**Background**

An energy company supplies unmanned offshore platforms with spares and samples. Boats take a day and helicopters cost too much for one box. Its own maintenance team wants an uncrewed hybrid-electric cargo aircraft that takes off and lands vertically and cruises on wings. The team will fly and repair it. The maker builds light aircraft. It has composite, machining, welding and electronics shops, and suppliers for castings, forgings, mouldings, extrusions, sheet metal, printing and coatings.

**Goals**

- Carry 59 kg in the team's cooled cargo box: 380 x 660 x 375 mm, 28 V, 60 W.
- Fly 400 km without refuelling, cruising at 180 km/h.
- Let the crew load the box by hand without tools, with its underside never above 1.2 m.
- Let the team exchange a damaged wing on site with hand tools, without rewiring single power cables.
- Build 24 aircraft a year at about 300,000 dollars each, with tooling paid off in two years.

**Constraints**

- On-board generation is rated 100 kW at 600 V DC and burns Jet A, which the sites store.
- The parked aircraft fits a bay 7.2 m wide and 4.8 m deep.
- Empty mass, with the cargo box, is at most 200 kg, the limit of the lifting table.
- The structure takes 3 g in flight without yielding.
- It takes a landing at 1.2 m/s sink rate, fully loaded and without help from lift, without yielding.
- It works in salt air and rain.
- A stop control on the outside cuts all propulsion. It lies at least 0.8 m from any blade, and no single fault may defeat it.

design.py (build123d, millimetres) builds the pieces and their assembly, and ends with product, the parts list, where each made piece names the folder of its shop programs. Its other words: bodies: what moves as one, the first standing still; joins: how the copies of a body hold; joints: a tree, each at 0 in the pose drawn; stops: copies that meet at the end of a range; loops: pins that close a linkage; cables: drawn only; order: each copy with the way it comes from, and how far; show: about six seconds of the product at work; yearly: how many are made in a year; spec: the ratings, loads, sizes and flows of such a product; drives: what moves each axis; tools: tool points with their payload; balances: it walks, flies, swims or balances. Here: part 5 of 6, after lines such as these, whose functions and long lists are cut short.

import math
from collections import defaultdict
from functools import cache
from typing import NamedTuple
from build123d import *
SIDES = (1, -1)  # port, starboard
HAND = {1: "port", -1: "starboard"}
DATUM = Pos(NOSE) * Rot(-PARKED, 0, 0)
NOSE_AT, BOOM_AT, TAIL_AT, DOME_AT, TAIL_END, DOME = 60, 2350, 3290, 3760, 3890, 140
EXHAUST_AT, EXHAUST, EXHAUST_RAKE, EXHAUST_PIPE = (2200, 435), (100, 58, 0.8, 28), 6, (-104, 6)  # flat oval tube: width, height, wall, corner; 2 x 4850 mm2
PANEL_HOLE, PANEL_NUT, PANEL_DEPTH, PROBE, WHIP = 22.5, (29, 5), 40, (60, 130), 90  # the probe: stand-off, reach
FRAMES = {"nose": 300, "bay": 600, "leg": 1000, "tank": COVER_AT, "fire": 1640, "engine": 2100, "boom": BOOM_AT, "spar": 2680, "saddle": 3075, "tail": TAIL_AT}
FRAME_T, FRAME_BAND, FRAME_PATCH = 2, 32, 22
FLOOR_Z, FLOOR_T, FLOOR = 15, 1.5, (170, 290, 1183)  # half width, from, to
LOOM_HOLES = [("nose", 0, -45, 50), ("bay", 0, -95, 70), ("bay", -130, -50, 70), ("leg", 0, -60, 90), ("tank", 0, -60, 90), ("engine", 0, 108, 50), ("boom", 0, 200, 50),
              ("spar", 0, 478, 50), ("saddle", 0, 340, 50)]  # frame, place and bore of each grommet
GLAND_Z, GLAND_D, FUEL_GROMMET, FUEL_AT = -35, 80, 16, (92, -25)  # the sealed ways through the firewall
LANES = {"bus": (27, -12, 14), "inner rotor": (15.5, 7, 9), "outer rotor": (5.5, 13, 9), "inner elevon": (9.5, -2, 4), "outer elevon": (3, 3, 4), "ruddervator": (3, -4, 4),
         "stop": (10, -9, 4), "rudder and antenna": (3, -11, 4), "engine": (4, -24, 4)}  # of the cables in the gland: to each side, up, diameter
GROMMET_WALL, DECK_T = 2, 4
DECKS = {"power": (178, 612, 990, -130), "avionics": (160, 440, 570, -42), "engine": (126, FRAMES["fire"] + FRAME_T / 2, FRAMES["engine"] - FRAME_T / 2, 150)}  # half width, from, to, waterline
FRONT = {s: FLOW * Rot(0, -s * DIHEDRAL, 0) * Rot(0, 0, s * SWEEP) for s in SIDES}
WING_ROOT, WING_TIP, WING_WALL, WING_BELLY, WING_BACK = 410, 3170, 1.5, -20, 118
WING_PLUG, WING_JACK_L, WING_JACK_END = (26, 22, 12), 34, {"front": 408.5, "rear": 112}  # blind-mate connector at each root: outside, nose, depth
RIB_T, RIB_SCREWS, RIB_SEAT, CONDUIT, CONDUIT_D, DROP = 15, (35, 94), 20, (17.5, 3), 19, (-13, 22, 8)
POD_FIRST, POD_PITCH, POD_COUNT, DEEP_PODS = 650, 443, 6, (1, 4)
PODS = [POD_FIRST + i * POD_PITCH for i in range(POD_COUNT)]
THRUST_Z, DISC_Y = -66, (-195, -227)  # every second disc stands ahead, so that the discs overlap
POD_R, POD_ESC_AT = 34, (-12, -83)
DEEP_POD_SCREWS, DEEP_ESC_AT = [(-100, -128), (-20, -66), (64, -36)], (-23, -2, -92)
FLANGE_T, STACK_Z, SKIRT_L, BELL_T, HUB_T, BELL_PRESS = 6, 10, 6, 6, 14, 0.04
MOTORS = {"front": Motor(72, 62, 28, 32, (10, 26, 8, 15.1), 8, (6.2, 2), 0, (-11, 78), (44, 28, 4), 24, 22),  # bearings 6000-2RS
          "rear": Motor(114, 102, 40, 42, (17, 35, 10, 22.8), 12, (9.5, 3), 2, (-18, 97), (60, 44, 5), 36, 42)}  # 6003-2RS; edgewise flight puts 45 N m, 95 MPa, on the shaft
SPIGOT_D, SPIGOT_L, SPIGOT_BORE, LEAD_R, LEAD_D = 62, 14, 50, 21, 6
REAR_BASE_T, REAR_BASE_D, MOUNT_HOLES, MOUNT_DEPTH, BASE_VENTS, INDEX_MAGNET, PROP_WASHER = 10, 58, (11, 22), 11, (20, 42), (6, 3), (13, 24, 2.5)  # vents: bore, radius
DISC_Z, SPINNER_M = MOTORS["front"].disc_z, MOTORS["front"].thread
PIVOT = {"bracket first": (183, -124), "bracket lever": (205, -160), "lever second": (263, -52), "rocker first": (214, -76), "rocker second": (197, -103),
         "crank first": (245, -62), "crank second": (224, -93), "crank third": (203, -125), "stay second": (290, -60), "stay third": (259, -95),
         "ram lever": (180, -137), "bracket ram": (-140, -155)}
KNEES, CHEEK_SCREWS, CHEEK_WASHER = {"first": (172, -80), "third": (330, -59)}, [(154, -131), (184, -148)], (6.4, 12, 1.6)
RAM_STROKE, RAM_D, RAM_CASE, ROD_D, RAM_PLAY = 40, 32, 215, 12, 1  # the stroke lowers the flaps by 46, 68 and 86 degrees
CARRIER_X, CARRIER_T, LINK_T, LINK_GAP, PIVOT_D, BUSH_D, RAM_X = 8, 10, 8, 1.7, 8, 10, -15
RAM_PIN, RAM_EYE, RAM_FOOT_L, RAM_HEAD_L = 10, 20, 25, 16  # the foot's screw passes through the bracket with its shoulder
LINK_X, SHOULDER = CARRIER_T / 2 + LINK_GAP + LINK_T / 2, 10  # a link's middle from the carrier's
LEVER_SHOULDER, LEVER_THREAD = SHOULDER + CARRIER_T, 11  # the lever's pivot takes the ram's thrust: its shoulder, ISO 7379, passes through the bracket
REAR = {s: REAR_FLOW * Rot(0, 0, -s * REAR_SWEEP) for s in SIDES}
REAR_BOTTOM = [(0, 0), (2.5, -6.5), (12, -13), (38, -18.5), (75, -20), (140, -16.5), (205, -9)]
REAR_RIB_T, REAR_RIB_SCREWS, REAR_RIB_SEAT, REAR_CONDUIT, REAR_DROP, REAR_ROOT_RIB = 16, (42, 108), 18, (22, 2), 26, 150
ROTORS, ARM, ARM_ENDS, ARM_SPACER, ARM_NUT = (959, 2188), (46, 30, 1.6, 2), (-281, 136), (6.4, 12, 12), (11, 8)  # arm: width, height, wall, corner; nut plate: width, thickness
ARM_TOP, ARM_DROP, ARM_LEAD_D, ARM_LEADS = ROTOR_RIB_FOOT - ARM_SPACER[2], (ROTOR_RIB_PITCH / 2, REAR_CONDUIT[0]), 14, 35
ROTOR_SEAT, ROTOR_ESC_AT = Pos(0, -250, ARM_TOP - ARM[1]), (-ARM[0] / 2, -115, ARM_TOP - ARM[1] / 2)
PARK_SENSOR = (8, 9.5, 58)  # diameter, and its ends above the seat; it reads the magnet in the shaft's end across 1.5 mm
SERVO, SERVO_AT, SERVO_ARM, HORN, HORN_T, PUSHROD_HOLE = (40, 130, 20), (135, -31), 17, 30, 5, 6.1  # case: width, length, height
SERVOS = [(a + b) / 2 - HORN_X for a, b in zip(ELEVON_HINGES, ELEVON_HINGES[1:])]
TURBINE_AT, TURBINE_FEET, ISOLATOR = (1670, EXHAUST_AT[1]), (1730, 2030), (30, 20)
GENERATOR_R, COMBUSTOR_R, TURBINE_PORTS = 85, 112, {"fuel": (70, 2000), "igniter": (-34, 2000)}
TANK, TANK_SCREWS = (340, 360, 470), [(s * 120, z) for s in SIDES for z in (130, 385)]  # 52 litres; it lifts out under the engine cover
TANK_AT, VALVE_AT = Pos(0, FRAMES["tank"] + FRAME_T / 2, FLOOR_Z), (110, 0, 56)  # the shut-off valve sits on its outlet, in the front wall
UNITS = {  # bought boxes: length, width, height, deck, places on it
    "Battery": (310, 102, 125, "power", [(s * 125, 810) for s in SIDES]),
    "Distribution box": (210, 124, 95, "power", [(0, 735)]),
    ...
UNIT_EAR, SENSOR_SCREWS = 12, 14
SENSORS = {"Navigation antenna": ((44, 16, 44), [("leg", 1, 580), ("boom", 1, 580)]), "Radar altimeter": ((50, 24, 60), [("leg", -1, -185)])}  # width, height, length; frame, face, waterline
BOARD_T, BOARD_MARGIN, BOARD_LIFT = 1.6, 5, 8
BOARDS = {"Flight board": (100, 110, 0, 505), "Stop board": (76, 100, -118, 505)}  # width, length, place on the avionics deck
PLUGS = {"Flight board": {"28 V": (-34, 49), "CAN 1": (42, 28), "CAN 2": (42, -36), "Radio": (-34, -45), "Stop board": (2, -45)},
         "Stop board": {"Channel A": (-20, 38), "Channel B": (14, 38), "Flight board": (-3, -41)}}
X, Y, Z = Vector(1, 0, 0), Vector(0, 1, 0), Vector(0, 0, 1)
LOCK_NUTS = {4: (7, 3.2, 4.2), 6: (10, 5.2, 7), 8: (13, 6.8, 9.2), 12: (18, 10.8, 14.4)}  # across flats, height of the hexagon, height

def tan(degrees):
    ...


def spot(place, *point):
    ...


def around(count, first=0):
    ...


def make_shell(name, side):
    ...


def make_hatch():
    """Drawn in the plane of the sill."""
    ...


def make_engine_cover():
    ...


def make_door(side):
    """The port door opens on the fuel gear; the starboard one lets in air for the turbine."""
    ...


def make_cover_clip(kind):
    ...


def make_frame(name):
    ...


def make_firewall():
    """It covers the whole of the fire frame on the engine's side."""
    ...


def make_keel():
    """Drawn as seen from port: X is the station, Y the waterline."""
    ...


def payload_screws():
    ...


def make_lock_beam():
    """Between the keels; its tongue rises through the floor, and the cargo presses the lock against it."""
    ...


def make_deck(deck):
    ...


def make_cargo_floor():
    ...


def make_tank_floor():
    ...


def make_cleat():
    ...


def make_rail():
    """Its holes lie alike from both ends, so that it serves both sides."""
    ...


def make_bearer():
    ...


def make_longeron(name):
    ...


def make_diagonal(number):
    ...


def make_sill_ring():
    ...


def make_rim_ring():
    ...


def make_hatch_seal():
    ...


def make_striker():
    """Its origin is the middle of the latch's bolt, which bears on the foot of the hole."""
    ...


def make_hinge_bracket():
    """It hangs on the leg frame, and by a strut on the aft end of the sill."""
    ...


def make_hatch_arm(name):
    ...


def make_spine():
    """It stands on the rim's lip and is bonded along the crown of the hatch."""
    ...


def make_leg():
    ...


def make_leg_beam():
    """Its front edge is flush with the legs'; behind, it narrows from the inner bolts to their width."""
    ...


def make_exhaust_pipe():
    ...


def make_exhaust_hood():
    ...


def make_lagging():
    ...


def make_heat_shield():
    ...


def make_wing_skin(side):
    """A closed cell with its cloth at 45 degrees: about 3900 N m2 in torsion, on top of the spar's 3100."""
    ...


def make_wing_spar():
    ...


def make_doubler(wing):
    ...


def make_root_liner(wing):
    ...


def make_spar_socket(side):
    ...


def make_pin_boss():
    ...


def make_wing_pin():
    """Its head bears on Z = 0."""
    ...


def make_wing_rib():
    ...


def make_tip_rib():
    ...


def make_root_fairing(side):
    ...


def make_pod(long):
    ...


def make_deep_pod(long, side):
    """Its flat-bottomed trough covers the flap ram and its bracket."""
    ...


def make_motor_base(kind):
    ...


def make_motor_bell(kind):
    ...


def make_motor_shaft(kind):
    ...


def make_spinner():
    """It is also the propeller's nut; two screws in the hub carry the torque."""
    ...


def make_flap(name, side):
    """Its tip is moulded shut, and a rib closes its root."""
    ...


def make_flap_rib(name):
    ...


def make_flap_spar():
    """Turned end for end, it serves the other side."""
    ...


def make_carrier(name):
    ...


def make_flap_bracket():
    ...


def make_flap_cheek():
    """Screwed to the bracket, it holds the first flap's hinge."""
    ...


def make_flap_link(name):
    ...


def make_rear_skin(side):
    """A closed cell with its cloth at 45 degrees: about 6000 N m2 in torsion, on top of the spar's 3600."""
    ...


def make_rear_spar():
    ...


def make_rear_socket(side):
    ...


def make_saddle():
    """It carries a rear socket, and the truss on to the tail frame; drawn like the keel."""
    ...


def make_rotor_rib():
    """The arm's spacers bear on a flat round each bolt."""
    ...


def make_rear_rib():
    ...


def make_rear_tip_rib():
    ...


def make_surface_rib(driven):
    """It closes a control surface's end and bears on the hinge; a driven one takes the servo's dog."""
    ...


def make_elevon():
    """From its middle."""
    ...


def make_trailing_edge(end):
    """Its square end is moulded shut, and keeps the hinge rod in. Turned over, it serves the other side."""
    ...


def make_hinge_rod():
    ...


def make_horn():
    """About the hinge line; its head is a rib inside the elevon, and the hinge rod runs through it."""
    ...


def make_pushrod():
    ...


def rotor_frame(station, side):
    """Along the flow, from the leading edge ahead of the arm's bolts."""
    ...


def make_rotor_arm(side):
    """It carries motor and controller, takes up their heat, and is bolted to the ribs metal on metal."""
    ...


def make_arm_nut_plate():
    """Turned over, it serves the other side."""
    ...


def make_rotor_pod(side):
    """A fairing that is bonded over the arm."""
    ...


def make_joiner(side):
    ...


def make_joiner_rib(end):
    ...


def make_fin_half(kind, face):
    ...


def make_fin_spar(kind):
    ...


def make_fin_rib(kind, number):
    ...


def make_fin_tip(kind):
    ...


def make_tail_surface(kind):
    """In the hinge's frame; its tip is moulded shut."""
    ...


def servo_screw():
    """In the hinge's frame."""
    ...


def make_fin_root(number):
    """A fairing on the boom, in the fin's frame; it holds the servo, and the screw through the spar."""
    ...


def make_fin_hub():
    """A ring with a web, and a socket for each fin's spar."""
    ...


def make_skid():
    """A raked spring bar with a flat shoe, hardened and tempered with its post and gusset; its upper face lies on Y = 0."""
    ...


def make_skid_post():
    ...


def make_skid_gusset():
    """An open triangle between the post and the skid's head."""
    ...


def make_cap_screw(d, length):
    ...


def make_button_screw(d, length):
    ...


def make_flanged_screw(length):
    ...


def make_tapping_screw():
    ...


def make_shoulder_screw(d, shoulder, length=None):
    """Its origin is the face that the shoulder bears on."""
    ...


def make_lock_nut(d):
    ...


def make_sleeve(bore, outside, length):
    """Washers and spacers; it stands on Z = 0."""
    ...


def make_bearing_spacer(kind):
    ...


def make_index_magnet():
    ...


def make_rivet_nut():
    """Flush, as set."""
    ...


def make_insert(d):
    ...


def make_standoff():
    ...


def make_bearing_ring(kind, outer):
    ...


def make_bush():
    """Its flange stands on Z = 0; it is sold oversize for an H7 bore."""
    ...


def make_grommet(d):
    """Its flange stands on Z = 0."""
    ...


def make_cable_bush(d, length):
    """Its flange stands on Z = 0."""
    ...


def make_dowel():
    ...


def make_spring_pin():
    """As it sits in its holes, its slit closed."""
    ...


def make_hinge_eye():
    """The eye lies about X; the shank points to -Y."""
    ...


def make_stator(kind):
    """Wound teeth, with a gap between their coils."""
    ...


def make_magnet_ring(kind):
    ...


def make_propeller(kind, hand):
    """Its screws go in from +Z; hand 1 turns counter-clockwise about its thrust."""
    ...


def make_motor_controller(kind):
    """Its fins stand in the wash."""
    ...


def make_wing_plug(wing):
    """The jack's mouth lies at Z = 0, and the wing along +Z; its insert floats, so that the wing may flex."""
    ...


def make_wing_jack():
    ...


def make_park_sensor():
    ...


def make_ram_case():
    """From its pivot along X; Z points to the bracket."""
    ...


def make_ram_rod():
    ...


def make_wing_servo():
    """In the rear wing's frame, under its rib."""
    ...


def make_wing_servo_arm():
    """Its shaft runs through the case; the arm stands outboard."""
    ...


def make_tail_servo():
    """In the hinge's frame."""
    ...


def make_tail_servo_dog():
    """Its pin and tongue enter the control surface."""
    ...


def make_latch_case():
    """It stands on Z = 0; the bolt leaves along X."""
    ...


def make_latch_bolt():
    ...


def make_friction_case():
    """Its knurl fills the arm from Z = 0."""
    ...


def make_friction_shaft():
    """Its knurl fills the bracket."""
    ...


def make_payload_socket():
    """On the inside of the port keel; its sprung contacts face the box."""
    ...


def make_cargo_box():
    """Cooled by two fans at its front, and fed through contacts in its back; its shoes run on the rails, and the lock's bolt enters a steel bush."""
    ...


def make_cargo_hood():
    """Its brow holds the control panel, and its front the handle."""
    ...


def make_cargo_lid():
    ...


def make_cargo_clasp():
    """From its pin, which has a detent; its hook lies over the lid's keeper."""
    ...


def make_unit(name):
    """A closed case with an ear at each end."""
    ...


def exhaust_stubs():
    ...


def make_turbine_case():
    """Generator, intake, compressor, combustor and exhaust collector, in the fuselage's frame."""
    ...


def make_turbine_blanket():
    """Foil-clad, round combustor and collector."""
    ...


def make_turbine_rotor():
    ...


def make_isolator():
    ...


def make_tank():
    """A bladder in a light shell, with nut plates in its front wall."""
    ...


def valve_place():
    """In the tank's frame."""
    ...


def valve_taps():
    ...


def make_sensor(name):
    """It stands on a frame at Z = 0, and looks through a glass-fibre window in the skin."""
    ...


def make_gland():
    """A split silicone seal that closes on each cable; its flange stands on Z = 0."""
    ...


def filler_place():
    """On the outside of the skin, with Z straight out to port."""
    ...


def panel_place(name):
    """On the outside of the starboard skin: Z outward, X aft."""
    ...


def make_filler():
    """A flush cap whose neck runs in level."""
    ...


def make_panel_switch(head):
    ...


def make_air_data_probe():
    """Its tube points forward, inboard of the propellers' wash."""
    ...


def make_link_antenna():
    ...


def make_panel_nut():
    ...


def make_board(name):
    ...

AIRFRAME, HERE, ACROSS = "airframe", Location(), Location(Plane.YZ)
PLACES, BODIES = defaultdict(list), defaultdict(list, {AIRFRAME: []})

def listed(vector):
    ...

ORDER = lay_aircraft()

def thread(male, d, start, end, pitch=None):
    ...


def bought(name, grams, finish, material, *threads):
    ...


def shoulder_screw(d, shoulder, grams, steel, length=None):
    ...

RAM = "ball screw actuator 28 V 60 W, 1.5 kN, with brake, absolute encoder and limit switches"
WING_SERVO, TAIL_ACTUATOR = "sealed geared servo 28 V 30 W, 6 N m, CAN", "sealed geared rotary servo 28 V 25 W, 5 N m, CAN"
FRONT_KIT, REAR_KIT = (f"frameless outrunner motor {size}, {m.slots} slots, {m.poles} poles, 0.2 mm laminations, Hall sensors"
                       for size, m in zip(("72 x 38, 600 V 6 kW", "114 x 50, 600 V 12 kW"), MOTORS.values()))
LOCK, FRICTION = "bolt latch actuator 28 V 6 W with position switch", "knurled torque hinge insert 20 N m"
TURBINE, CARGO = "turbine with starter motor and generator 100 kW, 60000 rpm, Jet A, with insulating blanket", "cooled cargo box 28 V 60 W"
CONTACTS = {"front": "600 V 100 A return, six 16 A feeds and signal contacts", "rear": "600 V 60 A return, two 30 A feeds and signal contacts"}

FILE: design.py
BOUGHT = {
    **{name: {"bought": ("ISO4762 " if name.startswith("Cap") else "ISO7380 ") + name.split()[-1]} for name in PLACES if " screw M" in name},
    "Tapping screw": {"bought": "TAPPING 3.5x13"}, "Lock nut": {"bought": "ISO7040 M8"}, "Standoff": {"bought": "STANDOFF M3x8"}, "Dowel": {"bought": "ISO2338 5x30"},
    "Insert M5": {"bought": "INSERT M5x10"}, "Insert M6": {"bought": "INSERT M6x12"},
    "Bearing outer ring": {"bought": "BEARING 6000"}, "Bearing inner ring": {"bought": "BEARING 6000"},
    "Rear bearing outer ring": {"bought": "BEARING 6003"}, "Rear bearing inner ring": {"bought": "BEARING 6003"},
    "Lock nut M6": {"bought": "ISO7040 M6"},
    "Lock nut M12": {"bought": "ISO7040 M12"}, "Washer M12": {"bought": "ISO7089 M12"}, "Washer M8": {"bought": "ISO7089 M8"}, "Washer M6": {"bought": "ISO7089 M6"},
    "Lock nut M4": bought("all-metal lock nut DIN 980 M4, stainless", 1, "stainless steel", "stainless steel", thread(False, 4, (0, 0, 0), (0, 0, LOCK_NUTS[4][2]))),  # on the firewall and the heat shields
    "Lagging": bought("foil-clad silica sleeve 85 x 95, laced with wire", 40, "aluminium", "fabric"),
    "Gland": bought("split firewall gland 80 mm, fireproof silicone", 45, "#b5482a rubber", "silicone"),
    "Small washer M12": bought("washer ISO 7092, 13 x 20 x 2", 3, "zinc steel", "steel"),
    "Front bearing spacer": bought("precision spacer 10 x 14 x 27", 6, "aluminium", "aluminium"), "Rear bearing spacer": bought("precision spacer 17 x 22 x 35", 14, "aluminium", "aluminium"),
    "Arm spacer": bought("spacer 6.4 x 12 x 12", 3, "aluminium", "aluminium"),
    "Rivet nut": bought("flush blind rivet nut M4", 1, "zinc steel", "steel", thread(False, 4, (0, 0, 0), (0, 0, -10))),
    "Index magnet": bought("samarium cobalt magnet 6 x 3, magnetised across", 0.7, "steel", "steel"),
    **{f"{wing.title()} wing plug": bought(f"floating blind-mate plug 26 mm, {CONTACTS[wing]}", grams, "black plastic", "PA6") for wing, grams in (("front", 30), ("rear", 35))},
    **{f"{wing.title()} wing jack": bought(f"blind-mate jack 26 mm, {CONTACTS[wing]}", grams, "black plastic", "PA6") for wing, grams in (("front", 40), ("rear", 30))},
    "Pivot screw": shoulder_screw(8, SHOULDER, 11, "hardened steel"), "Ram head screw": shoulder_screw(RAM_PIN, RAM_HEAD_L, 22, "hardened steel", LINK_T),
    "Ram foot screw": shoulder_screw(RAM_PIN, RAM_FOOT_L + CARRIER_T, 35, "hardened steel"),
    "Lever screw": shoulder_screw(PIVOT_D, LEVER_SHOULDER, 15, "hardened steel", LEVER_THREAD),

    "Pushrod screw": shoulder_screw(6, 6, 4, "hardened steel"),
    "Bush": bought("flanged plain bearing 8 x 10 x 9.5, PTFE lined", 3, "bronze", "bronze"),
    **{f"Grommet {d}": bought(f"flanged grommet {d} x {d + 2 * GROMMET_WALL}, silicone", round(d / 11), "#b5482a rubber", "silicone") for d in {FUEL_GROMMET, *(row[3] for row in LOOM_HOLES)}},
    "Rib bush": bought("flanged cable bush 19 x 21 x 15, nylon", 1, "black plastic", "PA6"),
    "Arm bush": bought("flanged cable bush 14 x 16 for 1.6 mm sheet, nylon", 0.3, "black plastic", "PA6"),
    "Spring pin": bought("spring pin ISO 8752 6 x 24", 3, "blackened steel", "spring steel"),
    "Flanged screw": bought("flanged button screw M5 x 16, stainless", 4, "stainless steel", "stainless steel", thread(True, 5, (0, 0, 0), (0, 0, -16))),
    "Payload socket": bought("blind-mate socket 28 V 5 A, sprung contacts", 35, "black plastic", "PA6", *(thread(False, 4, (0, *at), (-10, *at)) for at in payload_screws())),
    "Hinge eye": bought("eye bolt DIN 444 M5 x 21, stainless", 7, "stainless steel", "stainless steel", thread(True, 5, (0, -9, 0), (0, -21, 0))),
    "Front stator": bought(FRONT_KIT, 400, "copper", "steel"), "Front magnet ring": bought(FRONT_KIT, 220, "black paint", "steel"),
    "Rear stator": bought(REAR_KIT, 1160, "copper", "steel"), "Rear magnet ring": bought(REAR_KIT, 500, "black paint", "steel"),
    **{f"Front propeller {turn}": bought(f"carbon propeller 20 x 15 {turn}", 95, "black plastic", "carbon fibre") for turn in ("CW", "CCW")},
    **{f"Rear propeller {turn}": bought(f"carbon pusher propeller 34 x 12 {turn}", 250, "black plastic", "carbon fibre") for turn in ("CW", "CCW")},
    "Motor controller": bought("potted motor controller 600 V 15 A, CAN, finned", 130, "#9c1c14 paint", "aluminium"),
    "Rear motor controller": bought("potted silicon carbide motor controller 600 V 35 A, CAN, finned", 220, "#9c1c14 paint", "aluminium"),
    "Park sensor": bought("end-of-shaft magnetic angle sensor 8 mm, 5 V, for parking the blades", 12, "black plastic", "PA6"),
    "Ram case": bought(RAM, 520, "aluminium", "aluminium"), "Ram rod": bought(RAM, 130, "chrome", "steel"),
    "Wing servo": bought(WING_SERVO, 230, "black paint", "aluminium", *(thread(False, 5, (0, y, REAR_BOTTOM[4][1]), (0, y, REAR_BOTTOM[4][1] - 14)) for y in REAR_RIB_SCREWS)),
    "Wing servo arm": bought(WING_SERVO, 20, "aluminium", "steel", thread(False, 5, (SERVO[0] / 2 + 0.3, 0, -SERVO_ARM), (SERVO[0] / 2 + 0.3 + HORN_T, 0, -SERVO_ARM))),
    "Tail servo": bought(TAIL_ACTUATOR, 140, "black paint", "aluminium", thread(False, 4, spot(servo_screw(), 0, 0, -3.5), spot(servo_screw(), 0, 0, -12))),
    "Tail servo dog": bought(TAIL_ACTUATOR, 20, "aluminium", "aluminium"),
    "Latch case": bought(LOCK, 80, "black plastic", "aluminium"), "Latch bolt": bought(LOCK, 20, "stainless steel", "stainless steel"),
    "Friction hinge case": bought(FRICTION, 55, "stainless steel", "steel"), "Friction hinge shaft": bought(FRICTION, 30, "stainless steel", "steel"),
    "Cargo box": bought(CARGO, 4500, "#3c3c3c plastic", "PP"), "Cargo box hood": bought(CARGO, 500, "white plastic", "PP"),
    "Cargo box lid": bought(CARGO, 485, "white plastic", "PP"), "Cargo box clasp": bought(CARGO, 15, "grey plastic", "PP"),
    "Turbine case": bought(TURBINE, 24000, "stainless steel", "stainless steel", *(thread(False, 5, spot(stub, 10, 0, EXHAUST[1] / 2 - 1.1), spot(stub, 10, 0, EXHAUST[1] / 2 - 8)) for stub in exhaust_stubs())),
    "Turbine rotor": bought(TURBINE, 6000, "steel", "steel"), "Turbine blanket": bought(TURBINE, 550, "aluminium", "stainless steel"),
    "Isolator": bought("silicone vibration isolator 30 x 20, M6 stud and nut", 35, "black rubber", "steel", thread(True, 6, (0, 0, 0), (0, 0, -15)), thread(False, 6, (0, 0, ISOLATOR[1]), (0, 0, ISOLATOR[1] - 10))),
    "Tank": bought("fuel cell 52 l for Jet A, with pick-up and level sensor", 2800, "black rubber", "PA6", *(thread(False, 6, (x, 0, z - FLOOR_Z), (x, 12, z - FLOOR_Z)) for x, z in TANK_SCREWS),
                   *(thread(False, 4, at, at + Y * 10) for at in valve_taps())),
    "Filler": bought("flush vented fuel filler cap with neck", 140, "aluminium", "aluminium"),
    **{name: bought(kind, grams, finish, "PA6", thread(True, 22, (0, 0, 0), (0, 0, -14), 1)) for name, kind, grams, finish in (
        ("Stop button", "emergency stop button 22 mm, 2 NC, 28 V 5 A", 55, "red plastic"), ("Arming plug", "arming plug and socket 22 mm, 2 poles, 28 V 5 A", 45, "black plastic"),
        ("Master switch", "key switch 22 mm, 2 poles, 28 V 5 A", 50, "black plastic"), ("Ground power socket", "capped socket 22 mm, 28 V 10 A and 600 V 5 A for charging", 35, "black plastic"),
        ("Air data probe", "pitot-static probe with air data unit 28 V 1 W, CAN", 70, "aluminium"), ("Link antenna", "whip antenna 2.4 GHz, panel mount", 30, "black plastic"))},
    **{name: bought(kind, grams, "black plastic", "PA6", *(thread(False, 4, (s * SENSOR_SCREWS, 0, 0), (s * SENSOR_SCREWS, 0, 10)) for s in SIDES)) for name, kind, grams in (
        ("Navigation antenna", "GNSS receiver with antenna and compass 28 V 1 W, CAN", 35), ("Radar altimeter", "radar altimeter 28 V 3 W, CAN", 70))},
    "Panel nut": bought("panel ring nut M22 x 1", 3, "black plastic", "PA6", thread(False, 22, (0, 0, 0), (0, 0, 5), 1)),
    "Battery": bought("lithium battery pack 300 V 1 kWh, with protection, contactor, fuse, thermistors and CAN", 6000, "#27435f plastic", "aluminium"),
    "Distribution box": bought("power distribution box 600 V 200 A, two contactors with precharge, insulation monitor, fused outputs on terminals, cable glands", 2200, "aluminium", "aluminium"),
    "Converter": bought("isolated DC converter 600 V to 28 V 500 W", 300, "black anodised aluminium", "aluminium"),
    "Radio": bought("data link 28 V 15 W", 250, "black paint", "aluminium"),
    "Rectifier": bought("active rectifier and starter 600 V 100 kW, CAN, with fan", 4000, "aluminium", "aluminium"),
    "Engine controller": bought("turbine control unit 28 V 10 W", 250, "black paint", "aluminium"),
    "Fuel valve": bought("flange-mounted fuel shut-off valve 28 V 8 W, normally closed", 180, "brass", "aluminium"),
    "Fuel filter": bought("fuel filter 10 micron, 3/8 inch flare", 160, "aluminium", "aluminium"),
    "Fuel pump": bought("fuel pump 28 V 30 W", 280, "aluminium", "aluminium")}

if __name__ == "__main__":
    assembly = Compound(children=[
        *[place * make_keel() for place in PLACES["Keel"]],  # Keel
        *[place * make_deck("power") for place in PLACES["Power deck"]],  # Power deck
        *[place * make_deck("avionics") for place in PLACES["Avionics deck"]],  # Avionics deck
        *[place * make_lock_beam() for place in PLACES["Lock beam"]],  # Lock beam
        *[place * make_spar_socket(1) for place in PLACES["Spar socket port"]],  # Spar socket port
        *[place * make_pin_boss() for place in PLACES["Pin boss"]],  # Pin boss
        *[place * make_cleat() for place in PLACES["Cleat"]],  # Cleat
        *[place * make_spar_socket(-1) for place in PLACES["Spar socket starboard"]],  # Spar socket starboard
        *[place * make_frame("nose") for place in PLACES["Nose frame"]],  # Nose frame
        *[place * make_frame("bay") for place in PLACES["Bay frame"]],  # Bay frame
        *[place * make_frame("leg") for place in PLACES["Leg frame"]],  # Leg frame
        *[place * make_frame("tank") for place in PLACES["Tank frame"]],  # Tank frame
        *[place * make_tank_floor() for place in PLACES["Tank floor"]],  # Tank floor
        *[place * make_frame("fire") for place in PLACES["Fire frame"]],  # Fire frame
        *[place * make_deck("engine") for place in PLACES["Engine deck"]],  # Engine deck
        *[place * make_bearer() for place in PLACES["Bearer"]],  # Bearer
        *[place * make_frame("engine") for place in PLACES["Engine frame"]],  # Engine frame
        *[place * make_longeron("top") for place in PLACES["Top longeron"]],  # Top longeron
        *[place * make_frame("boom") for place in PLACES["Boom frame"]],  # Boom frame
        *[place * make_frame("spar") for place in PLACES["Spar frame"]],  # Spar frame
        *[place * make_saddle() for place in PLACES["Saddle"]],  # Saddle
        *[place * make_rear_socket(1) for place in PLACES["Rear socket port"]],  # Rear socket port
        *[place * make_rear_socket(-1) for place in PLACES["Rear socket starboard"]],  # Rear socket starboard
        *[place * make_frame("saddle") for place in PLACES["Saddle frame"]],  # Saddle frame
        *[place * make_frame("tail") for place in PLACES["Tail frame"]],  # Tail frame
        *[place * make_longeron("low") for place in PLACES["Low longeron"]],  # Low longeron
        *[place * make_diagonal(1) for place in PLACES["Diagonal 1"]],  # Diagonal 1
        *[place * make_diagonal(2) for place in PLACES["Diagonal 2"]],  # Diagonal 2
        *[place * make_diagonal(3) for place in PLACES["Diagonal 3"]],  # Diagonal 3
        *[place * make_diagonal(4) for place in PLACES["Diagonal 4"]],  # Diagonal 4
        *[place * make_hinge_bracket() for place in PLACES["Hinge bracket"]],  # Hinge bracket
        *[place * make_sill_ring() for place in PLACES["Sill ring"]],  # Sill ring
        *[place * make_leg_beam() for place in PLACES["Leg beam"]],  # Leg beam
        *[place * make_grommet(50) for place in PLACES["Grommet 50"]],  # Grommet 50
        *[place * make_grommet(70) for place in PLACES["Grommet 70"]],  # Grommet 70
        *[place * make_grommet(90) for place in PLACES["Grommet 90"]],  # Grommet 90
        *[place * make_standoff() for place in PLACES["Standoff"]],  # Standoff
        *[place * make_board("Flight board") for place in PLACES["Flight board"]],  # Flight board
        *[place * make_button_screw(3, 6) for place in PLACES["Button screw M3x6"]],  # Button screw M3x6
        *[place * make_board("Stop board") for place in PLACES["Stop board"]],  # Stop board
        *[place * make_unit("Battery") for place in PLACES["Battery"]],  # Battery
        *[place * make_button_screw(4, 8) for place in PLACES["Button screw M4x8"]],  # Button screw M4x8
        *[place * make_unit("Distribution box") for place in PLACES["Distribution box"]],  # Distribution box
        *[place * make_unit("Converter") for place in PLACES["Converter"]],  # Converter
        *[place * make_unit("Radio") for place in PLACES["Radio"]],  # Radio
        *[place * make_unit("Rectifier") for place in PLACES["Rectifier"]],  # Rectifier
        *[place * make_unit("Engine controller") for place in PLACES["Engine controller"]],  # Engine controller
        *[place * make_unit("Fuel valve") for place in PLACES["Fuel valve"]],  # Fuel valve
        *[place * make_unit("Fuel filter") for place in PLACES["Fuel filter"]],  # Fuel filter
        *[place * make_unit("Fuel pump") for place in PLACES["Fuel pump"]],  # Fuel pump
        *[place * make_latch_case() for place in PLACES["Latch case"]],  # Latch case
        *[place * make_latch_bolt() for place in PLACES["Latch bolt"]],  # Latch bolt
        *[place * make_button_screw(4, 10) for place in PLACES["Button screw M4x10"]],  # Button screw M4x10
        *[place * make_payload_socket() for place in PLACES["Payload socket"]],  # Payload socket
        *[place * make_firewall() for place in PLACES["Firewall"]],  # Firewall
        *[place * make_gland() for place in PLACES["Gland"]],  # Gland
        *[place * make_lock_nut(4) for place in PLACES["Lock nut M4"]],  # Lock nut M4
        *[place * make_grommet(16) for place in PLACES["Grommet 16"]],  # Grommet 16
        *[place * make_isolator() for place in PLACES["Isolator"]],  # Isolator
        *[place * make_turbine_case() for place in PLACES["Turbine case"]],  # Turbine case
        *[place * make_turbine_rotor() for place in PLACES["Turbine rotor"]],  # Turbine rotor
        *[place * make_turbine_blanket() for place in PLACES["Turbine blanket"]],  # Turbine blanket
        *[place * make_cap_screw(6, 16) for place in PLACES["Cap screw M6x16"]],  # Cap screw M6x16
        *[place * make_insert(5) for place in PLACES["Insert M5"]],  # Insert M5
        *[place * make_cap_screw(5, 14) for place in PLACES["Cap screw M5x14"]],  # Cap screw M5x14
        *[place * make_cover_clip("Middle") for place in PLACES["Middle cover clip"]],  # Middle cover clip
        *[place * make_cover_clip("Round") for place in PLACES["Round cover clip"]],  # Round cover clip
        *[place * make_cover_clip("Flat") for place in PLACES["Flat cover clip"]],  # Flat cover clip
        *[place * make_filler() for place in PLACES["Filler"]],  # Filler
        *[place * make_panel_switch(40) for place in PLACES["Stop button"]],  # Stop button
        *[place * make_panel_nut() for place in PLACES["Panel nut"]],  # Panel nut
        *[place * make_panel_switch(28) for place in PLACES["Arming plug"]],  # Arming plug
        *[place * make_panel_switch(22) for place in PLACES["Master switch"]],  # Master switch
        *[place * make_panel_switch(26) for place in PLACES["Ground power socket"]],  # Ground power socket
        *[place * make_air_data_probe() for place in PLACES["Air data probe"]],  # Air data probe
        *[place * make_link_antenna() for place in PLACES["Link antenna"]],  # Link antenna
        *[place * make_sensor("Navigation antenna") for place in PLACES["Navigation antenna"]],  # Navigation antenna
        *[place * make_sensor("Radar altimeter") for place in PLACES["Radar altimeter"]],  # Radar altimeter
        *[place * make_exhaust_pipe() for place in PLACES["Exhaust pipe"]],  # Exhaust pipe
        *[place * make_lagging() for place in PLACES["Lagging"]],  # Lagging
        *[place * make_exhaust_hood() for place in PLACES["Exhaust hood"]],  # Exhaust hood
        *[place * make_heat_shield() for place in PLACES["Heat shield"]],  # Heat shield
        *[place * make_button_screw(5, 8) for place in PLACES["Button screw M5x8"]],  # Button screw M5x8
        *[place * make_tank() for place in PLACES["Tank"]],  # Tank
        *[place * make_cap_screw(6, 20) for place in PLACES["Cap screw M6x20"]],  # Cap screw M6x20
        *[place * make_cap_screw(6, 12) for place in PLACES["Cap screw M6x12"]],  # Cap screw M6x12
        *[place * make_leg() for place in PLACES["Leg"]],  # Leg
        *[place * make_spring_pin() for place in PLACES["Spring pin"]],  # Spring pin
        *[place * make_cap_screw(8, 35) for place in PLACES["Cap screw M8x35"]],  # Cap screw M8x35
        *[place * make_root_fairing(1) for place in PLACES["Root fairing port"]],  # Root fairing port
        *[place * make_root_fairing(-1) for place in PLACES["Root fairing starboard"]],  # Root fairing starboard
        *[place * make_wing_spar() for place in PLACES["Wing spar"]],  # Wing spar
        *[place * make_doubler("front") for place in PLACES["Wing doubler"]],  # Wing doubler
        *[place * make_root_liner("front") for place in PLACES["Wing root liner"]],  # Wing root liner
        *[place * make_wing_plug("front") for place in PLACES["Front wing plug"]],  # Front wing plug
        *[place * make_wing_jack() for place in PLACES["Front wing jack"]],  # Front wing jack
        *[place * make_wing_jack() for place in PLACES["Rear wing jack"]],  # Rear wing jack
        *[place * make_wing_rib() for place in PLACES["Wing rib"]],  # Wing rib
        *[place * make_cable_bush(CONDUIT_D, RIB_T) for place in PLACES["Rib bush"]],  # Rib bush
        *[place * make_tip_rib() for place in PLACES["Tip rib"]],  # Tip rib
        *[place * make_wing_skin(1) for place in PLACES["Wing skin port"]],  # Wing skin port
        *[place * make_flap_bracket() for place in PLACES["Flap bracket"]],  # Flap bracket
        *[place * make_cap_screw(6, 50) for place in PLACES["Cap screw M6x50"]],  # Cap screw M6x50
        *[place * make_flap("first", 1) for place in PLACES["First flap port"]],  # First flap port
        *[place * make_flap("second", 1) for place in PLACES["Second flap port"]],  # Second flap port
        *[place * make_flap("third", 1) for place in PLACES["Third flap port"]],  # Third flap port
        *[place * make_flap("first", -1) for place in PLACES["First flap starboard"]],  # First flap starboard
        *[place * make_flap("second", -1) for place in PLACES["Second flap starboard"]],  # Second flap starboard
        *[place * make_flap("third", -1) for place in PLACES["Third flap starboard"]],  # Third flap starboard
        *[place * make_flap_rib("first") for place in PLACES["First flap rib"]],  # First flap rib
        *[place * make_flap_rib("second") for place in PLACES["Second flap rib"]],  # Second flap rib
        *[place * make_flap_rib("third") for place in PLACES["Third flap rib"]],  # Third flap rib
        *[place * make_flap_spar() for place in PLACES["Flap spar"]],  # Flap spar
        *[place * make_carrier("first") for place in PLACES["First carrier"]],  # First carrier
        *[place * make_cap_screw(5, 12) for place in PLACES["Cap screw M5x12"]],  # Cap screw M5x12
        *[place * make_carrier("second") for place in PLACES["Second carrier"]],  # Second carrier
        *[place * make_carrier("third") for place in PLACES["Third carrier"]],  # Third carrier
        *[place * make_flap_cheek() for place in PLACES["Flap cheek"]],  # Flap cheek
        *[place * make_flap_link("lever") for place in PLACES["Flap lever"]],  # Flap lever
        *[place * make_bush() for place in PLACES["Bush"]],  # Bush
        *[place * make_shoulder_screw(8, SHOULDER) for place in PLACES["Pivot screw"]],  # Pivot screw
        *[place * make_shoulder_screw(PIVOT_D, LEVER_SHOULDER, LEVER_THREAD) for place in PLACES["Lever screw"]],  # Lever screw
        *[place * make_lock_nut(6) for place in PLACES["Lock nut M6"]],  # Lock nut M6
        *[place * make_flap_link("stay") for place in PLACES["Flap stay"]],  # Flap stay
        *[place * make_flap_link("rocker") for place in PLACES["Flap rocker"]],  # Flap rocker
        *[place * make_flap_link("crank") for place in PLACES["Flap crank"]],  # Flap crank
        *[place * make_ram_case() for place in PLACES["Ram case"]],  # Ram case
        *[place * make_ram_rod() for place in PLACES["Ram rod"]],  # Ram rod
        *[place * make_shoulder_screw(RAM_PIN, RAM_FOOT_L + CARRIER_T) for place in PLACES["Ram foot screw"]],  # Ram foot screw
        *[place * make_sleeve(*CHEEK_WASHER) for place in PLACES["Washer M6"]],  # Washer M6
        *[place * make_sleeve(8.4, 16, 1.6) for place in PLACES["Washer M8"]],  # Washer M8
        *[place * make_shoulder_screw(RAM_PIN, RAM_HEAD_L, LINK_T) for place in PLACES["Ram head screw"]],  # Ram head screw
        *[place * make_pod(0) for place in PLACES["Short pod"]],  # Short pod
        *[place * make_insert(6) for place in PLACES["Insert M6"]],  # Insert M6
        *[place * make_motor_controller("front") for place in PLACES["Motor controller"]],  # Motor controller
        *[place * make_tapping_screw() for place in PLACES["Tapping screw"]],  # Tapping screw
        *[place * make_motor_base("front") for place in PLACES["Front motor base"]],  # Front motor base
        *[place * make_stator("front") for place in PLACES["Front stator"]],  # Front stator
        *[place * make_magnet_ring("front") for place in PLACES["Front magnet ring"]],  # Front magnet ring
        *[place * make_bearing_ring("front", True) for place in PLACES["Bearing outer ring"]],  # Bearing outer ring
        *[place * make_bearing_ring("front", False) for place in PLACES["Bearing inner ring"]],  # Bearing inner ring
        *[place * make_motor_shaft("front") for place in PLACES["Motor shaft"]],  # Motor shaft
        *[place * make_bearing_spacer("front") for place in PLACES["Front bearing spacer"]],  # Front bearing spacer
        *[place * make_lock_nut(8) for place in PLACES["Lock nut"]],  # Lock nut
        *[place * make_motor_bell("front") for place in PLACES["Front motor bell"]],  # Front motor bell
        *[place * make_deep_pod(1, 1) for place in PLACES["Long deep pod port"]],  # Long deep pod port
        *[place * make_cap_screw(5, 16) for place in PLACES["Cap screw M5x16"]],  # Cap screw M5x16
        *[place * make_pod(1) for place in PLACES["Long pod"]],  # Long pod
        *[place * make_deep_pod(0, 1) for place in PLACES["Short deep pod port"]],  # Short deep pod port
        *[place * make_wing_pin() for place in PLACES["Wing pin"]],  # Wing pin
        *[place * make_rear_spar() for place in PLACES["Rear spar"]],  # Rear spar
        *[place * make_doubler("rear") for place in PLACES["Rear doubler"]],  # Rear doubler
        *[place * make_root_liner("rear") for place in PLACES["Rear root liner"]],  # Rear root liner
        *[place * make_wing_plug("rear") for place in PLACES["Rear wing plug"]],  # Rear wing plug
        *[place * make_rear_tip_rib() for place in PLACES["Rear tip rib"]],  # Rear tip rib
        *[place * make_rear_rib() for place in PLACES["Rear rib"]],  # Rear rib
        *[place * make_rotor_rib() for place in PLACES["Rotor rib"]],  # Rotor rib
        *[place * make_rear_skin(1) for place in PLACES["Rear skin port"]],  # Rear skin port
        *[place * make_trailing_edge(-1) for place in PLACES["Root trailing edge"]],  # Root trailing edge
        *[place * make_hinge_eye() for place in PLACES["Hinge eye"]],  # Hinge eye
        *[place * make_elevon() for place in PLACES["Elevon"]],  # Elevon
        *[place * make_surface_rib(False) for place in PLACES["Hinge rib"]],  # Hinge rib
        *[place * make_surface_rib(True) for place in PLACES["Drive rib"]],  # Drive rib
        *[place * make_horn() for place in PLACES["Horn"]],  # Horn
        *[place * make_hinge_rod() for place in PLACES["Hinge rod"]],  # Hinge rod
        *[place * make_trailing_edge(1) for place in PLACES["Tip trailing edge"]],  # Tip trailing edge
        *[place * make_wing_servo() for place in PLACES["Wing servo"]],  # Wing servo
        *[place * make_wing_servo_arm() for place in PLACES["Wing servo arm"]],  # Wing servo arm
        *[place * make_cap_screw(5, 50) for place in PLACES["Cap screw M5x50"]],  # Cap screw M5x50
        *[place * make_pushrod() for place in PLACES["Pushrod"]],  # Pushrod
        *[place * make_shoulder_screw(6, 6) for place in PLACES["Pushrod screw"]],  # Pushrod screw
        *[place * make_rotor_pod(1) for place in PLACES["Rotor pod port"]],  # Rotor pod port
        *[place * make_rotor_arm(1) for place in PLACES["Rotor arm port"]],  # Rotor arm port
        *[place * make_cable_bush(ARM_LEAD_D, ARM[2]) for place in PLACES["Arm bush"]],  # Arm bush
        *[place * make_rotor_arm(-1) for place in PLACES["Rotor arm starboard"]],  # Rotor arm starboard
        *[place * make_arm_nut_plate() for place in PLACES["Arm nut plate"]],  # Arm nut plate
        *[place * make_sleeve(*ARM_SPACER) for place in PLACES["Arm spacer"]],  # Arm spacer
        *[place * make_rivet_nut() for place in PLACES["Rivet nut"]],  # Rivet nut
        *[place * make_cap_screw(6, 55) for place in PLACES["Cap screw M6x55"]],  # Cap screw M6x55
        *[place * make_motor_controller("rear") for place in PLACES["Rear motor controller"]],  # Rear motor controller
        *[place * make_bearing_ring("rear", True) for place in PLACES["Rear bearing outer ring"]],  # Rear bearing outer ring
        *[place * make_bearing_ring("rear", False) for place in PLACES["Rear bearing inner ring"]],  # Rear bearing inner ring
        *[place * make_bearing_spacer("rear") for place in PLACES["Rear bearing spacer"]],  # Rear bearing spacer
        *[place * make_motor_shaft("rear") for place in PLACES["Rear motor shaft"]],  # Rear motor shaft
        *[place * make_index_magnet() for place in PLACES["Index magnet"]],  # Index magnet
        *[place * make_sleeve(13, 20, MOTORS["rear"].washer) for place in PLACES["Small washer M12"]],  # Small washer M12
        *[place * make_sleeve(*PROP_WASHER) for place in PLACES["Washer M12"]],  # Washer M12
        *[place * make_lock_nut(12) for place in PLACES["Lock nut M12"]],  # Lock nut M12
        *[place * make_motor_base("rear") for place in PLACES["Rear motor base"]],  # Rear motor base
        *[place * make_stator("rear") for place in PLACES["Rear stator"]],  # Rear stator
        *[place * make_magnet_ring("rear") for place in PLACES["Rear magnet ring"]],  # Rear magnet ring
        *[place * make_motor_bell("rear") for place in PLACES["Rear motor bell"]],  # Rear motor bell
        *[place * make_park_sensor() for place in PLACES["Park sensor"]],  # Park sensor
        *[place * make_cap_screw(8, 60) for place in PLACES["Cap screw M8x60"]],  # Cap screw M8x60
        *[place * make_joiner(1) for place in PLACES["Tip joiner port"]],  # Tip joiner port
        *[place * make_joiner(-1) for place in PLACES["Tip joiner starboard"]],  # Tip joiner starboard
        *[place * make_joiner_rib("lower") for place in PLACES["Lower joiner rib"]],  # Lower joiner rib
        *[place * make_joiner_rib("upper") for place in PLACES["Upper joiner rib"]],  # Upper joiner rib
        *[place * make_flanged_screw(16) for place in PLACES["Flanged screw"]],  # Flanged screw
        *[place * make_wing_skin(-1) for place in PLACES["Wing skin starboard"]],  # Wing skin starboard
        *[place * make_deep_pod(1, -1) for place in PLACES["Long deep pod starboard"]],  # Long deep pod starboard
        *[place * make_deep_pod(0, -1) for place in PLACES["Short deep pod starboard"]],  # Short deep pod starboard
        *[place * make_rear_skin(-1) for place in PLACES["Rear skin starboard"]],  # Rear skin starboard
        *[place * make_rotor_pod(-1) for place in PLACES["Rotor pod starboard"]],  # Rotor pod starboard
        *[place * make_tail_servo() for place in PLACES["Tail servo"]],  # Tail servo
        *[place * make_tail_servo_dog() for place in PLACES["Tail servo dog"]],  # Tail servo dog
        *[place * make_tail_surface("vee") for place in PLACES["Ruddervator"]],  # Ruddervator
        *[place * make_fin_spar("vee") for place in PLACES["Upper fin spar"]],  # Upper fin spar
        *[place * make_fin_rib("vee", 0) for place in PLACES["Upper fin rib 1"]],  # Upper fin rib 1
        *[place * make_fin_rib("vee", 1) for place in PLACES["Upper fin rib 2"]],  # Upper fin rib 2
        *[place * make_fin_rib("vee", 2) for place in PLACES["Upper fin rib 3"]],  # Upper fin rib 3
        *[place * make_fin_tip("vee") for place in PLACES["Upper fin tip"]],  # Upper fin tip
        *[place * make_dowel() for place in PLACES["Dowel"]],  # Dowel
        *[place * make_fin_half("vee", 1) for place in PLACES["Upper fin half A"]],  # Upper fin half A
        *[place * make_fin_half("vee", -1) for place in PLACES["Upper fin half B"]],  # Upper fin half B
        *[place * make_button_screw(5, 35) for place in PLACES["Button screw M5x35"]],  # Button screw M5x35
        *[place * make_tail_surface("low") for place in PLACES["Rudder"]],  # Rudder
        *[place * make_fin_spar("low") for place in PLACES["Lower fin spar"]],  # Lower fin spar
        *[place * make_fin_rib("low", 0) for place in PLACES["Lower fin rib 1"]],  # Lower fin rib 1
        *[place * make_fin_rib("low", 1) for place in PLACES["Lower fin rib 2"]],  # Lower fin rib 2
        *[place * make_fin_tip("low") for place in PLACES["Lower fin tip"]],  # Lower fin tip
        *[place * make_fin_half("low", 1) for place in PLACES["Lower fin half A"]],  # Lower fin half A
        *[place * make_fin_half("low", -1) for place in PLACES["Lower fin half B"]],  # Lower fin half B
        *[place * make_fin_root(0) for place in PLACES["Fin root port"]],  # Fin root port
        *[place * make_fin_root(1) for place in PLACES["Fin root starboard"]],  # Fin root starboard
        *[place * make_fin_root(2) for place in PLACES["Lower fin root"]],  # Lower fin root
        *[place * make_fin_hub() for place in PLACES["Fin hub"]],  # Fin hub
        *[place * make_skid_post() for place in PLACES["Skid post"]],  # Skid post
        *[place * make_skid_gusset() for place in PLACES["Skid gusset"]],  # Skid gusset
        *[place * make_skid() for place in PLACES["Skid"]],  # Skid
        *[place * make_shell("fuselage", 1) for place in PLACES["Fuselage shell port"]],  # Fuselage shell port
        *[place * make_shell("boom", 1) for place in PLACES["Boom shell port"]],  # Boom shell port
        *[place * make_shell("fuselage", -1) for place in PLACES["Fuselage shell starboard"]],  # Fuselage shell starboard
        *[place * make_shell("boom", -1) for place in PLACES["Boom shell starboard"]],  # Boom shell starboard
        *[place * make_hatch() for place in PLACES["Hatch shell"]],  # Hatch shell
        *[place * make_engine_cover() for place in PLACES["Engine cover"]],  # Engine cover
        *[place * make_door(1) for place in PLACES["Service door"]],  # Service door

        *[place * make_door(-1) for place in PLACES["Intake door"]],  # Intake door
        *[place * make_cargo_floor() for place in PLACES["Cargo floor"]],  # Cargo floor
        *[place * make_rail() for place in PLACES["Rail"]],  # Rail
        *[place * make_button_screw(5, 16) for place in PLACES["Button screw M5x16"]],  # Button screw M5x16
        *[place * make_cargo_box() for place in PLACES["Cargo box"]],  # Cargo box
        *[place * make_cargo_hood() for place in PLACES["Cargo box hood"]],  # Cargo box hood
        *[place * make_cargo_clasp() for place in PLACES["Cargo box clasp"]],  # Cargo box clasp
        *[place * make_cargo_lid() for place in PLACES["Cargo box lid"]],  # Cargo box lid
        *[place * make_hatch_seal() for place in PLACES["Hatch seal"]],  # Hatch seal
        *[place * make_rim_ring() for place in PLACES["Rim ring"]],  # Rim ring
        *[place * make_striker() for place in PLACES["Striker"]],  # Striker
        *[place * make_spine() for place in PLACES["Spine"]],  # Spine
        *[place * make_hatch_arm("rear") for place in PLACES["Rear hatch arm"]],  # Rear hatch arm
        *[place * make_hatch_arm("front") for place in PLACES["Front hatch arm"]],  # Front hatch arm
        *[place * make_friction_case() for place in PLACES["Friction hinge case"]],  # Friction hinge case
        *[place * make_friction_shaft() for place in PLACES["Friction hinge shaft"]],  # Friction hinge shaft
        *[place * make_propeller("front", -1) for place in PLACES["Front propeller CW"]],  # Front propeller CW
        *[place * make_cap_screw(4, 16) for place in PLACES["Cap screw M4x16"]],  # Cap screw M4x16
        *[place * make_spinner() for place in PLACES["Spinner"]],  # Spinner
        *[place * make_propeller("rear", 1) for place in PLACES["Rear propeller CCW"]],  # Rear propeller CCW
        *[place * make_propeller("rear", -1) for place in PLACES["Rear propeller CW"]],  # Rear propeller CW
        *[place * make_propeller("front", 1) for place in PLACES["Front propeller CCW"]],  # Front propeller CCW
    ])

# Electrics
#   600 V, 170 A: generator -> three phases -> rectifier -> distribution box; two 300 V batteries in series, each with its own fuse and contactor, add 20 kW in the hover.
#   The master switch closes the batteries' contactors. The ground power socket charges them, and feeds the 28 V rail, latches included, when they are flat.
#   The bus floats, under an insulation monitor. Two contactors with precharge lie between it and the motors' outputs, so that the converters stay live.
#   28 V, 36 A: two converters from the 600 V bus -> fused low-voltage outputs of the distribution box, which also joins the two CAN buses.
#   12 propellers: a controller in each pod, 10 A rated and 15 A peak, on a fused cable with 2 x 1.5 mm2 and a CAN pair; a short lead carries phases and Hall sensors.
#   4 rotors: a controller on each arm, 21 A rated and 27 A peak, on 2 x 4 mm2 and a CAN pair; three phases of 4 mm2, a Hall lead and the park sensor's lead run in the arm.
#   4 flap rams with brake and encoder, 4 wing servos, 3 tail servos, 3 latches, radio, rectifier, turbine control, batteries, the tank's level sensor, the cargo box's socket,
#   air data probe, radar altimeter and two navigation antennas with compasses: 28 V and CAN, one fused cable each. The link antenna has a coaxial lead to the radio.
#   The flight board (0.5 A) holds two gyro chips and a spare barometer; height and speed come from the probe. Turbine control drives pumps and igniter.
#   The stop board (1.5 A) has two channels, each with its own cable, fuse, relay, and pole of stop button and arming plug. Either holds the box's armed rail:
#   contactors, fuel valve, and the outputs of the flap rams. They pull in only on the flight board's pulse, drop on its stop line, and report to it.
#   Each wing's cables end in one plug at its root, where every controller has a feed of its own and the return bears their peaks together: 90 A in front, 54 A behind.
#   They are drawn in on cords that were laid before the skin went on, and get their keyed plugs at the pods.
CABLES, POWER, SIGNAL, HOSE = [], "orange rubber", "black rubber", "#3a5f8a rubber"


def cable(d, finish, *corners, body=AIRFRAME):
    """Straight runs between corners in the fuselage's frame, and bends of three diameters; its last run lies on body."""
    points = [spot(DATUM, corner) for corner in corners]
    ways = [(b - a).normalized() for a, b in zip(points, points[1:])]
    leads = [0, *(max(3.2 * d * tan(a.get_angle(b) / 2), d) for a, b in zip(ways, ways[1:])), 0]
    through = []
    for a, b, along, start, end in zip(points, points[1:], ways, leads, leads[1:]):
        length = (b - a).length
        marks = [start, length - end] if length > start + end + 1 else [length * start / (start + end)]
        through += [[body if b is points[-1] else AIRFRAME, listed(a + along * mark), listed(along)] for mark in marks]
    CABLES.append({"d": d, "finish": finish, "through": through})


def within(frame, *points, side=1):
    """Points of a port frame, in the fuselage's."""
    return [Vector(side * p.X, p.Y, p.Z) for p in (spot(DATUM.inverse() * frame, point) for point in points)]


def on_unit(name, x, y, z, number=0):
    """A point on a bought case: x and y as shares of its half width and half length, z above its deck."""
    length, width, _, deck, places = UNITS[name]
    return Vector(places[number][0] + x * width / 2, places[number][1] + y * length / 2, DECKS[deck][3] + DECK_T + z)


def on_plug(board, name):
    return Vector(*BOARDS[board][2:], DECKS["avionics"][3] + BOARD_LIFT + BOARD_T) + Vector(PLUGS[board][name])


def aft(x, z, last):
    """From the back of the distribution box through the frames, x and z off the middle of the loom."""
    loom = [(FRAMES["leg"] - 110, -52), (FRAMES["fire"] - 90, -52), (FRAMES["fire"] - 40, GLAND_Z), (FRAMES["fire"] + 40, GLAND_Z), (FRAMES["engine"] - 40, 108), (FRAMES["engine"] + 30, 108), (BOOM_AT + 35, 214)]
    return [Vector(x, on_unit("Distribution box", 0, 1, 0).Y, loom[0][1] + z), *(Vector(x, y, level + z) for y, level in loom[1:last])]


def lane(name, side, last=None):
    x, z, _ = LANES[name]
    return aft(side * x, z, last)


def forward(x, z):
    """From its front through the bay frame."""
    return [Vector(x, y, LOOM_HOLES[1][2] + z) for y in (on_unit("Distribution box", 0, -1, 0).Y, FRAMES["bay"] - 45)]


def lay_supply():
    for k in (-1, 0, 1):
        top = on_unit("Rectifier", 0.5 + k * 0.3, -0.8, UNITS["Rectifier"][2])
        cable(14, POWER, (top.X, top.Y, TURBINE_AT[1] - math.sqrt(GENERATOR_R ** 2 - top.X ** 2)), top)
    for s in SIDES:
        foot = on_unit("Rectifier", 0.5 + s * 0.15, -0.3, 0)
        cable(LANES["bus"][2], POWER, *lane("bus", s, 4), (foot.X, foot.Y, 0), foot)
    foot = on_unit("Rectifier", 0.5, 0.3, 0)
    cable(4, SIGNAL, *lane("engine", 1, 4), (foot.X, foot.Y, 10), foot)
    for number, s in enumerate(SIDES):
        back = on_unit("Distribution box", s * 0.75, 1, 0)
        for z, d, finish in ((48, 8, POWER), (64, 4, SIGNAL), (80, 8, POWER)):
            cell = on_unit("Battery", -s, 0.38, z, number)
            cable(d, finish, cell, (back.X, cell.Y, cell.Z), back + Z * z)
        for x, finish in ((-0.4, POWER), (0.4, SIGNAL)):
            inlet = on_unit("Converter", x, -1, 14, number)
            cable(6, finish, (inlet.X, back.Y, inlet.Z), inlet)


def lay_front_looms(side):
    ring, jack = [spot(turn, 6.3, 0, 0) for turn in around(POD_COUNT, -90)], WING_JACK_END["front"] - WING_JACK_L
    for number, x in enumerate(PODS):
        u, v, _ = ring[number]
        y, z, pod, deep = CONDUIT[0] + u, CONDUIT[1] + v, FRONT[1] * Pos(x, 0, 0), number in DEEP_PODS
        start = forward(side * (22 + u), v - 4)
        root = [(side * (45 + u), 505 + u, -100 + v), (side * (120 + v), 480 + u, -100 + v)]
        root += within(FRONT[1], (148 + v, 110, 46 + u), (148 + v, 23 + u, 46 + u), (165, 27 + u * 0.7, 4 + v), (260, 26 + u, z), (jack - 30, y, z), (jack, y, z), side=side)
        drop = [(*DROP[:2], DEEP_ESC_AT[2] + 6), (DEEP_ESC_AT[0], DROP[1], DEEP_ESC_AT[2] - 4)] if deep else [(*DROP[:2], -42), (-4, 12, -66), (-4, 12, POD_ESC_AT[1])]
        cable(5.5, POWER, *start, *root)
        cable(5.5, POWER, *within(pod, (WING_ROOT - x, y, z), (DROP[0], y, z), (*DROP[:2], WING_BELLY + 3), *drop, side=side))
        face, level = DISC_Y[number % 2] + DISC_Z, THRUST_Z + LEAD_R
        leave = [(DEEP_ESC_AT[0], -20, DEEP_ESC_AT[2]), (-4, -24, DEEP_ESC_AT[2]), (-5, -62, -56)] if deep else [(0, -35, POD_ESC_AT[1]), (0, -40, -58)]
        cable(5, SIGNAL, *within(pod, *leave, (0, face + 30, level), (0, face - STACK_Z, level), side=side))
        if deep:
            foot, head = (Vector(RAM_X, *PIVOT[pair]) for pair in ("bracket ram", "ram lever"))
            gland = foot + (head - foot).normalized() * 50 + X.cross(head - foot).normalized() * RAM_D / 2
            line = within(pod, (RAM_X - 9, *DROP[1:2], z), (RAM_X - 9, DROP[1], -32), (-1, DROP[1] - 8, -33), (-1, -10, -85), (-1, -66, -96), (RAM_X, -90, -108), gland, side=side)
            trunk = [p + Z * 11 for p in map(Vector, [*start, *root[:2]])]
            *inside, plug = within(FRONT[1], *((at, CONDUIT[0] + (-1.6, 1.6)[DEEP_PODS.index(number)], CONDUIT[1]) for at in (jack - 30, jack, WING_ROOT)), side=side)
            cable(3, SIGNAL, *trunk, *root[2:-2], *inside)
            cable(3, SIGNAL, plug, *line, body=f"{HAND[side]} {('inner', 'outer')[DEEP_PODS.index(number)]} ram case")


def lay_rotor_leads(x, side, cores):
    """From the wing's plug down between two ribs, and on inside the arm."""
    pod, (face, middle, level), drop = rotor_frame(x, 1), ROTOR_ESC_AT, x + ARM_DROP[0]
    for (y, z), (d, finish, u, v) in zip(cores, ((4.5, POWER, 0, -3.2), (4.5, POWER, 0, 3.2), (3, SIGNAL, 4, 0))):
        line = within(REAR[1], (REAR_ROOT_RIB - REAR_RIB_T / 2, y, z), (drop + u, y, z), (drop + u, ARM_DROP[1] + v, level + v), side=side)
        cable(d, finish, *line, *within(pod, (4, middle + 2 * ARM_LEADS, level + v), (4, middle + ARM_LEADS + u, level + v), (face, middle + ARM_LEADS + u, level + v), side=side))
    vent = spot(ROTOR_SEAT, 0, BASE_VENTS[1], 0)
    for (u, v), d, finish in zip(((3.2, 3.2), (-3.2, 3.2), (3.2, -3.2), (-3.2, -3.2)), (4.5, 4.5, 4.5, 3), (POWER, POWER, POWER, SIGNAL)):
        y, z = middle - ARM_LEADS + u, level + v
        cable(d, finish, *within(pod, (face, y, z), (u, y, z), (u, vent.Y - v, z), (u, vent.Y - v, vent.Z - REAR_BASE_T - STACK_Z), side=side))
    top = spot(ROTOR_SEAT, 0, 0, ARM[1] - 8)
    cable(2, SIGNAL, *within(pod, (face, middle - ARM_LEADS, level), (-8, middle - ARM_LEADS, level), (-8, vent.Y + 20, top.Z), (0, top.Y + 20, top.Z), top + Y * PARK_SENSOR[0] / 2, side=side))


def lay_rear_looms(side):
    ring, jack = [tuple(Vector(REAR_CONDUIT) + spot(turn, 6.4, 0, 0))[:2] for turn in around(8)], WING_JACK_END["rear"] - WING_JACK_L
    for name, (u, v) in zip(("inner rotor", "outer rotor", "inner elevon", "outer elevon"), ((-5, -3), (5, -3), (-3, 6), (3, 6))):
        (across, up, d), y, z = LANES[name], REAR_CONDUIT[0] + u, REAR_CONDUIT[1] + v
        rise = [(side * across, FRAMES["spar"] + along, LOOM_HOLES[-2][2] + up) for along in (-70, 25)]
        cable(d, POWER if "rotor" in name else SIGNAL, *lane(name, side), *rise, *within(REAR[1], (0, y, z), (jack, y, z), side=side))
    for x, places in zip(ROTORS, ((4, 0, 2), (3, 1, 5))):
        lay_rotor_leads(x, side, [ring[k] for k in places])
    for x, (y, z) in zip(SERVOS, ring[6:]):
        drop = x + REAR_DROP
        cable(4, SIGNAL, *within(REAR[1], (REAR_ROOT_RIB - REAR_RIB_T / 2, y, z), (drop, y, z), (drop, REAR_CONDUIT[0], -14), (drop + 8, REAR_CONDUIT[0], -32), (drop + 8, 58, -32), (x + SERVO[0] / 2, 72, -32), side=side))


def lay_sensor_leads():
    box = on_unit("Distribution box", -1, -0.85, 0)
    for k, name in enumerate(("Air data probe", "Master switch", "Ground power socket")):
        back, z = spot(panel_place(name), 0, 0, -PANEL_DEPTH), -58 - 10 * k
        cable((4, 4, 6)[k], (SIGNAL, SIGNAL, POWER)[k], back, (-220, back.Y, back.Z), (-205, back.Y, z), (-205, box.Y, z), (box.X, box.Y, z))
    back, radio = spot(panel_place("Link antenna"), 0, 0, -PANEL_DEPTH), on_unit("Radio", 1, -0.3, 18)
    cable(4, SIGNAL, back, (-196, back.Y, -34), (-196, 625, -40), (-130, 622, -50), (-130, 580, -54), (-110, 535, -84), (radio.X + 18, 535, -84), (radio.X + 18, radio.Y, radio.Z), radio)
    (_, height, length), ((front, _, level), (rear, _, _)) = SENSORS["Navigation antenna"]
    y, foot = FRAMES[front] + length / 2, level - height / 2
    cable(3, SIGNAL, *aft(-17, 14, 1), (-17, 1110, -38), (-205, 1110, -38), (-262, y, 80), (-262, y, 300), (-190, y, 470), (0, y, foot - 25), (0, y, foot))
    y = FRAMES[rear] + length / 2
    cable(4, SIGNAL, *lane("rudder and antenna", -1), (-30, y + 45, 250), (-30, y, foot - 60), (0, y, foot - 25), (0, y, foot))
    (_, _, length), ((frame, _, level),) = SENSORS["Radar altimeter"]
    foot = on_unit("Distribution box", 0, 0.6, 0)
    cable(3, SIGNAL, (0, FRAMES[frame] - FRAME_T / 2 - length, level), (0, foot.Y, level), foot)


def lay_fuel_lines():
    valve, width = TANK_AT * valve_place(), UNITS["Fuel valve"][1]
    outlet, inlet = spot(valve, width / 2, 0, 18), on_unit("Fuel filter", 0, 0, 0)
    down = [(outlet.X + 45, outlet.Y, outlet.Z), (140, outlet.Y - 20, -60), (135, FRAMES["tank"] + 60, -60)]
    cable(9.5, HOSE, outlet, *down, *((FUEL_AT[0], FRAMES["fire"] + along, FUEL_AT[1]) for along in (-50, 40)), (inlet.X, inlet.Y, 40), inlet)
    train = [("Fuel filter", 0), ("Fuel pump", 0), ("Fuel pump", 1)]
    for (a, i), (b, j) in zip(train, train[1:]):
        cable(9.5, HOSE, on_unit(a, 0, 1, 25, i), on_unit(b, 0, -1, 25, j))
    for port, unit, d, finish in (("fuel", "Fuel pump", 9.5, HOSE), ("igniter", "Engine controller", 6, SIGNAL)):
        x, y = TURBINE_PORTS[port]
        cable(d, finish, (x, y, on_unit(unit, 0, 0, UNITS[unit][2]).Z), (x, y, TURBINE_AT[1] - math.sqrt(COMBUSTOR_R ** 2 - x ** 2)))
    neck = spot(filler_place(), 0, 0, -45)
    cable(25, HOSE, neck, (60, neck.Y, neck.Z - 8), (60, FRAMES["tank"] + FRAME_T / 2, FLOOR_Z + TANK[2] - 25))
    coil, gauge = spot(valve, 0, -10, UNITS["Fuel valve"][2]), spot(TANK_AT, -VALVE_AT[0], *VALVE_AT[1:])
    for s, end in ((1, coil), (-1, gauge)):
        cable(4, SIGNAL, *aft(s * 24, 6, 1), (s * 24, 1150, -46), (end.X, 1150, -46), (end.X, 1200, -25), (end.X, 1200, end.Z), end)
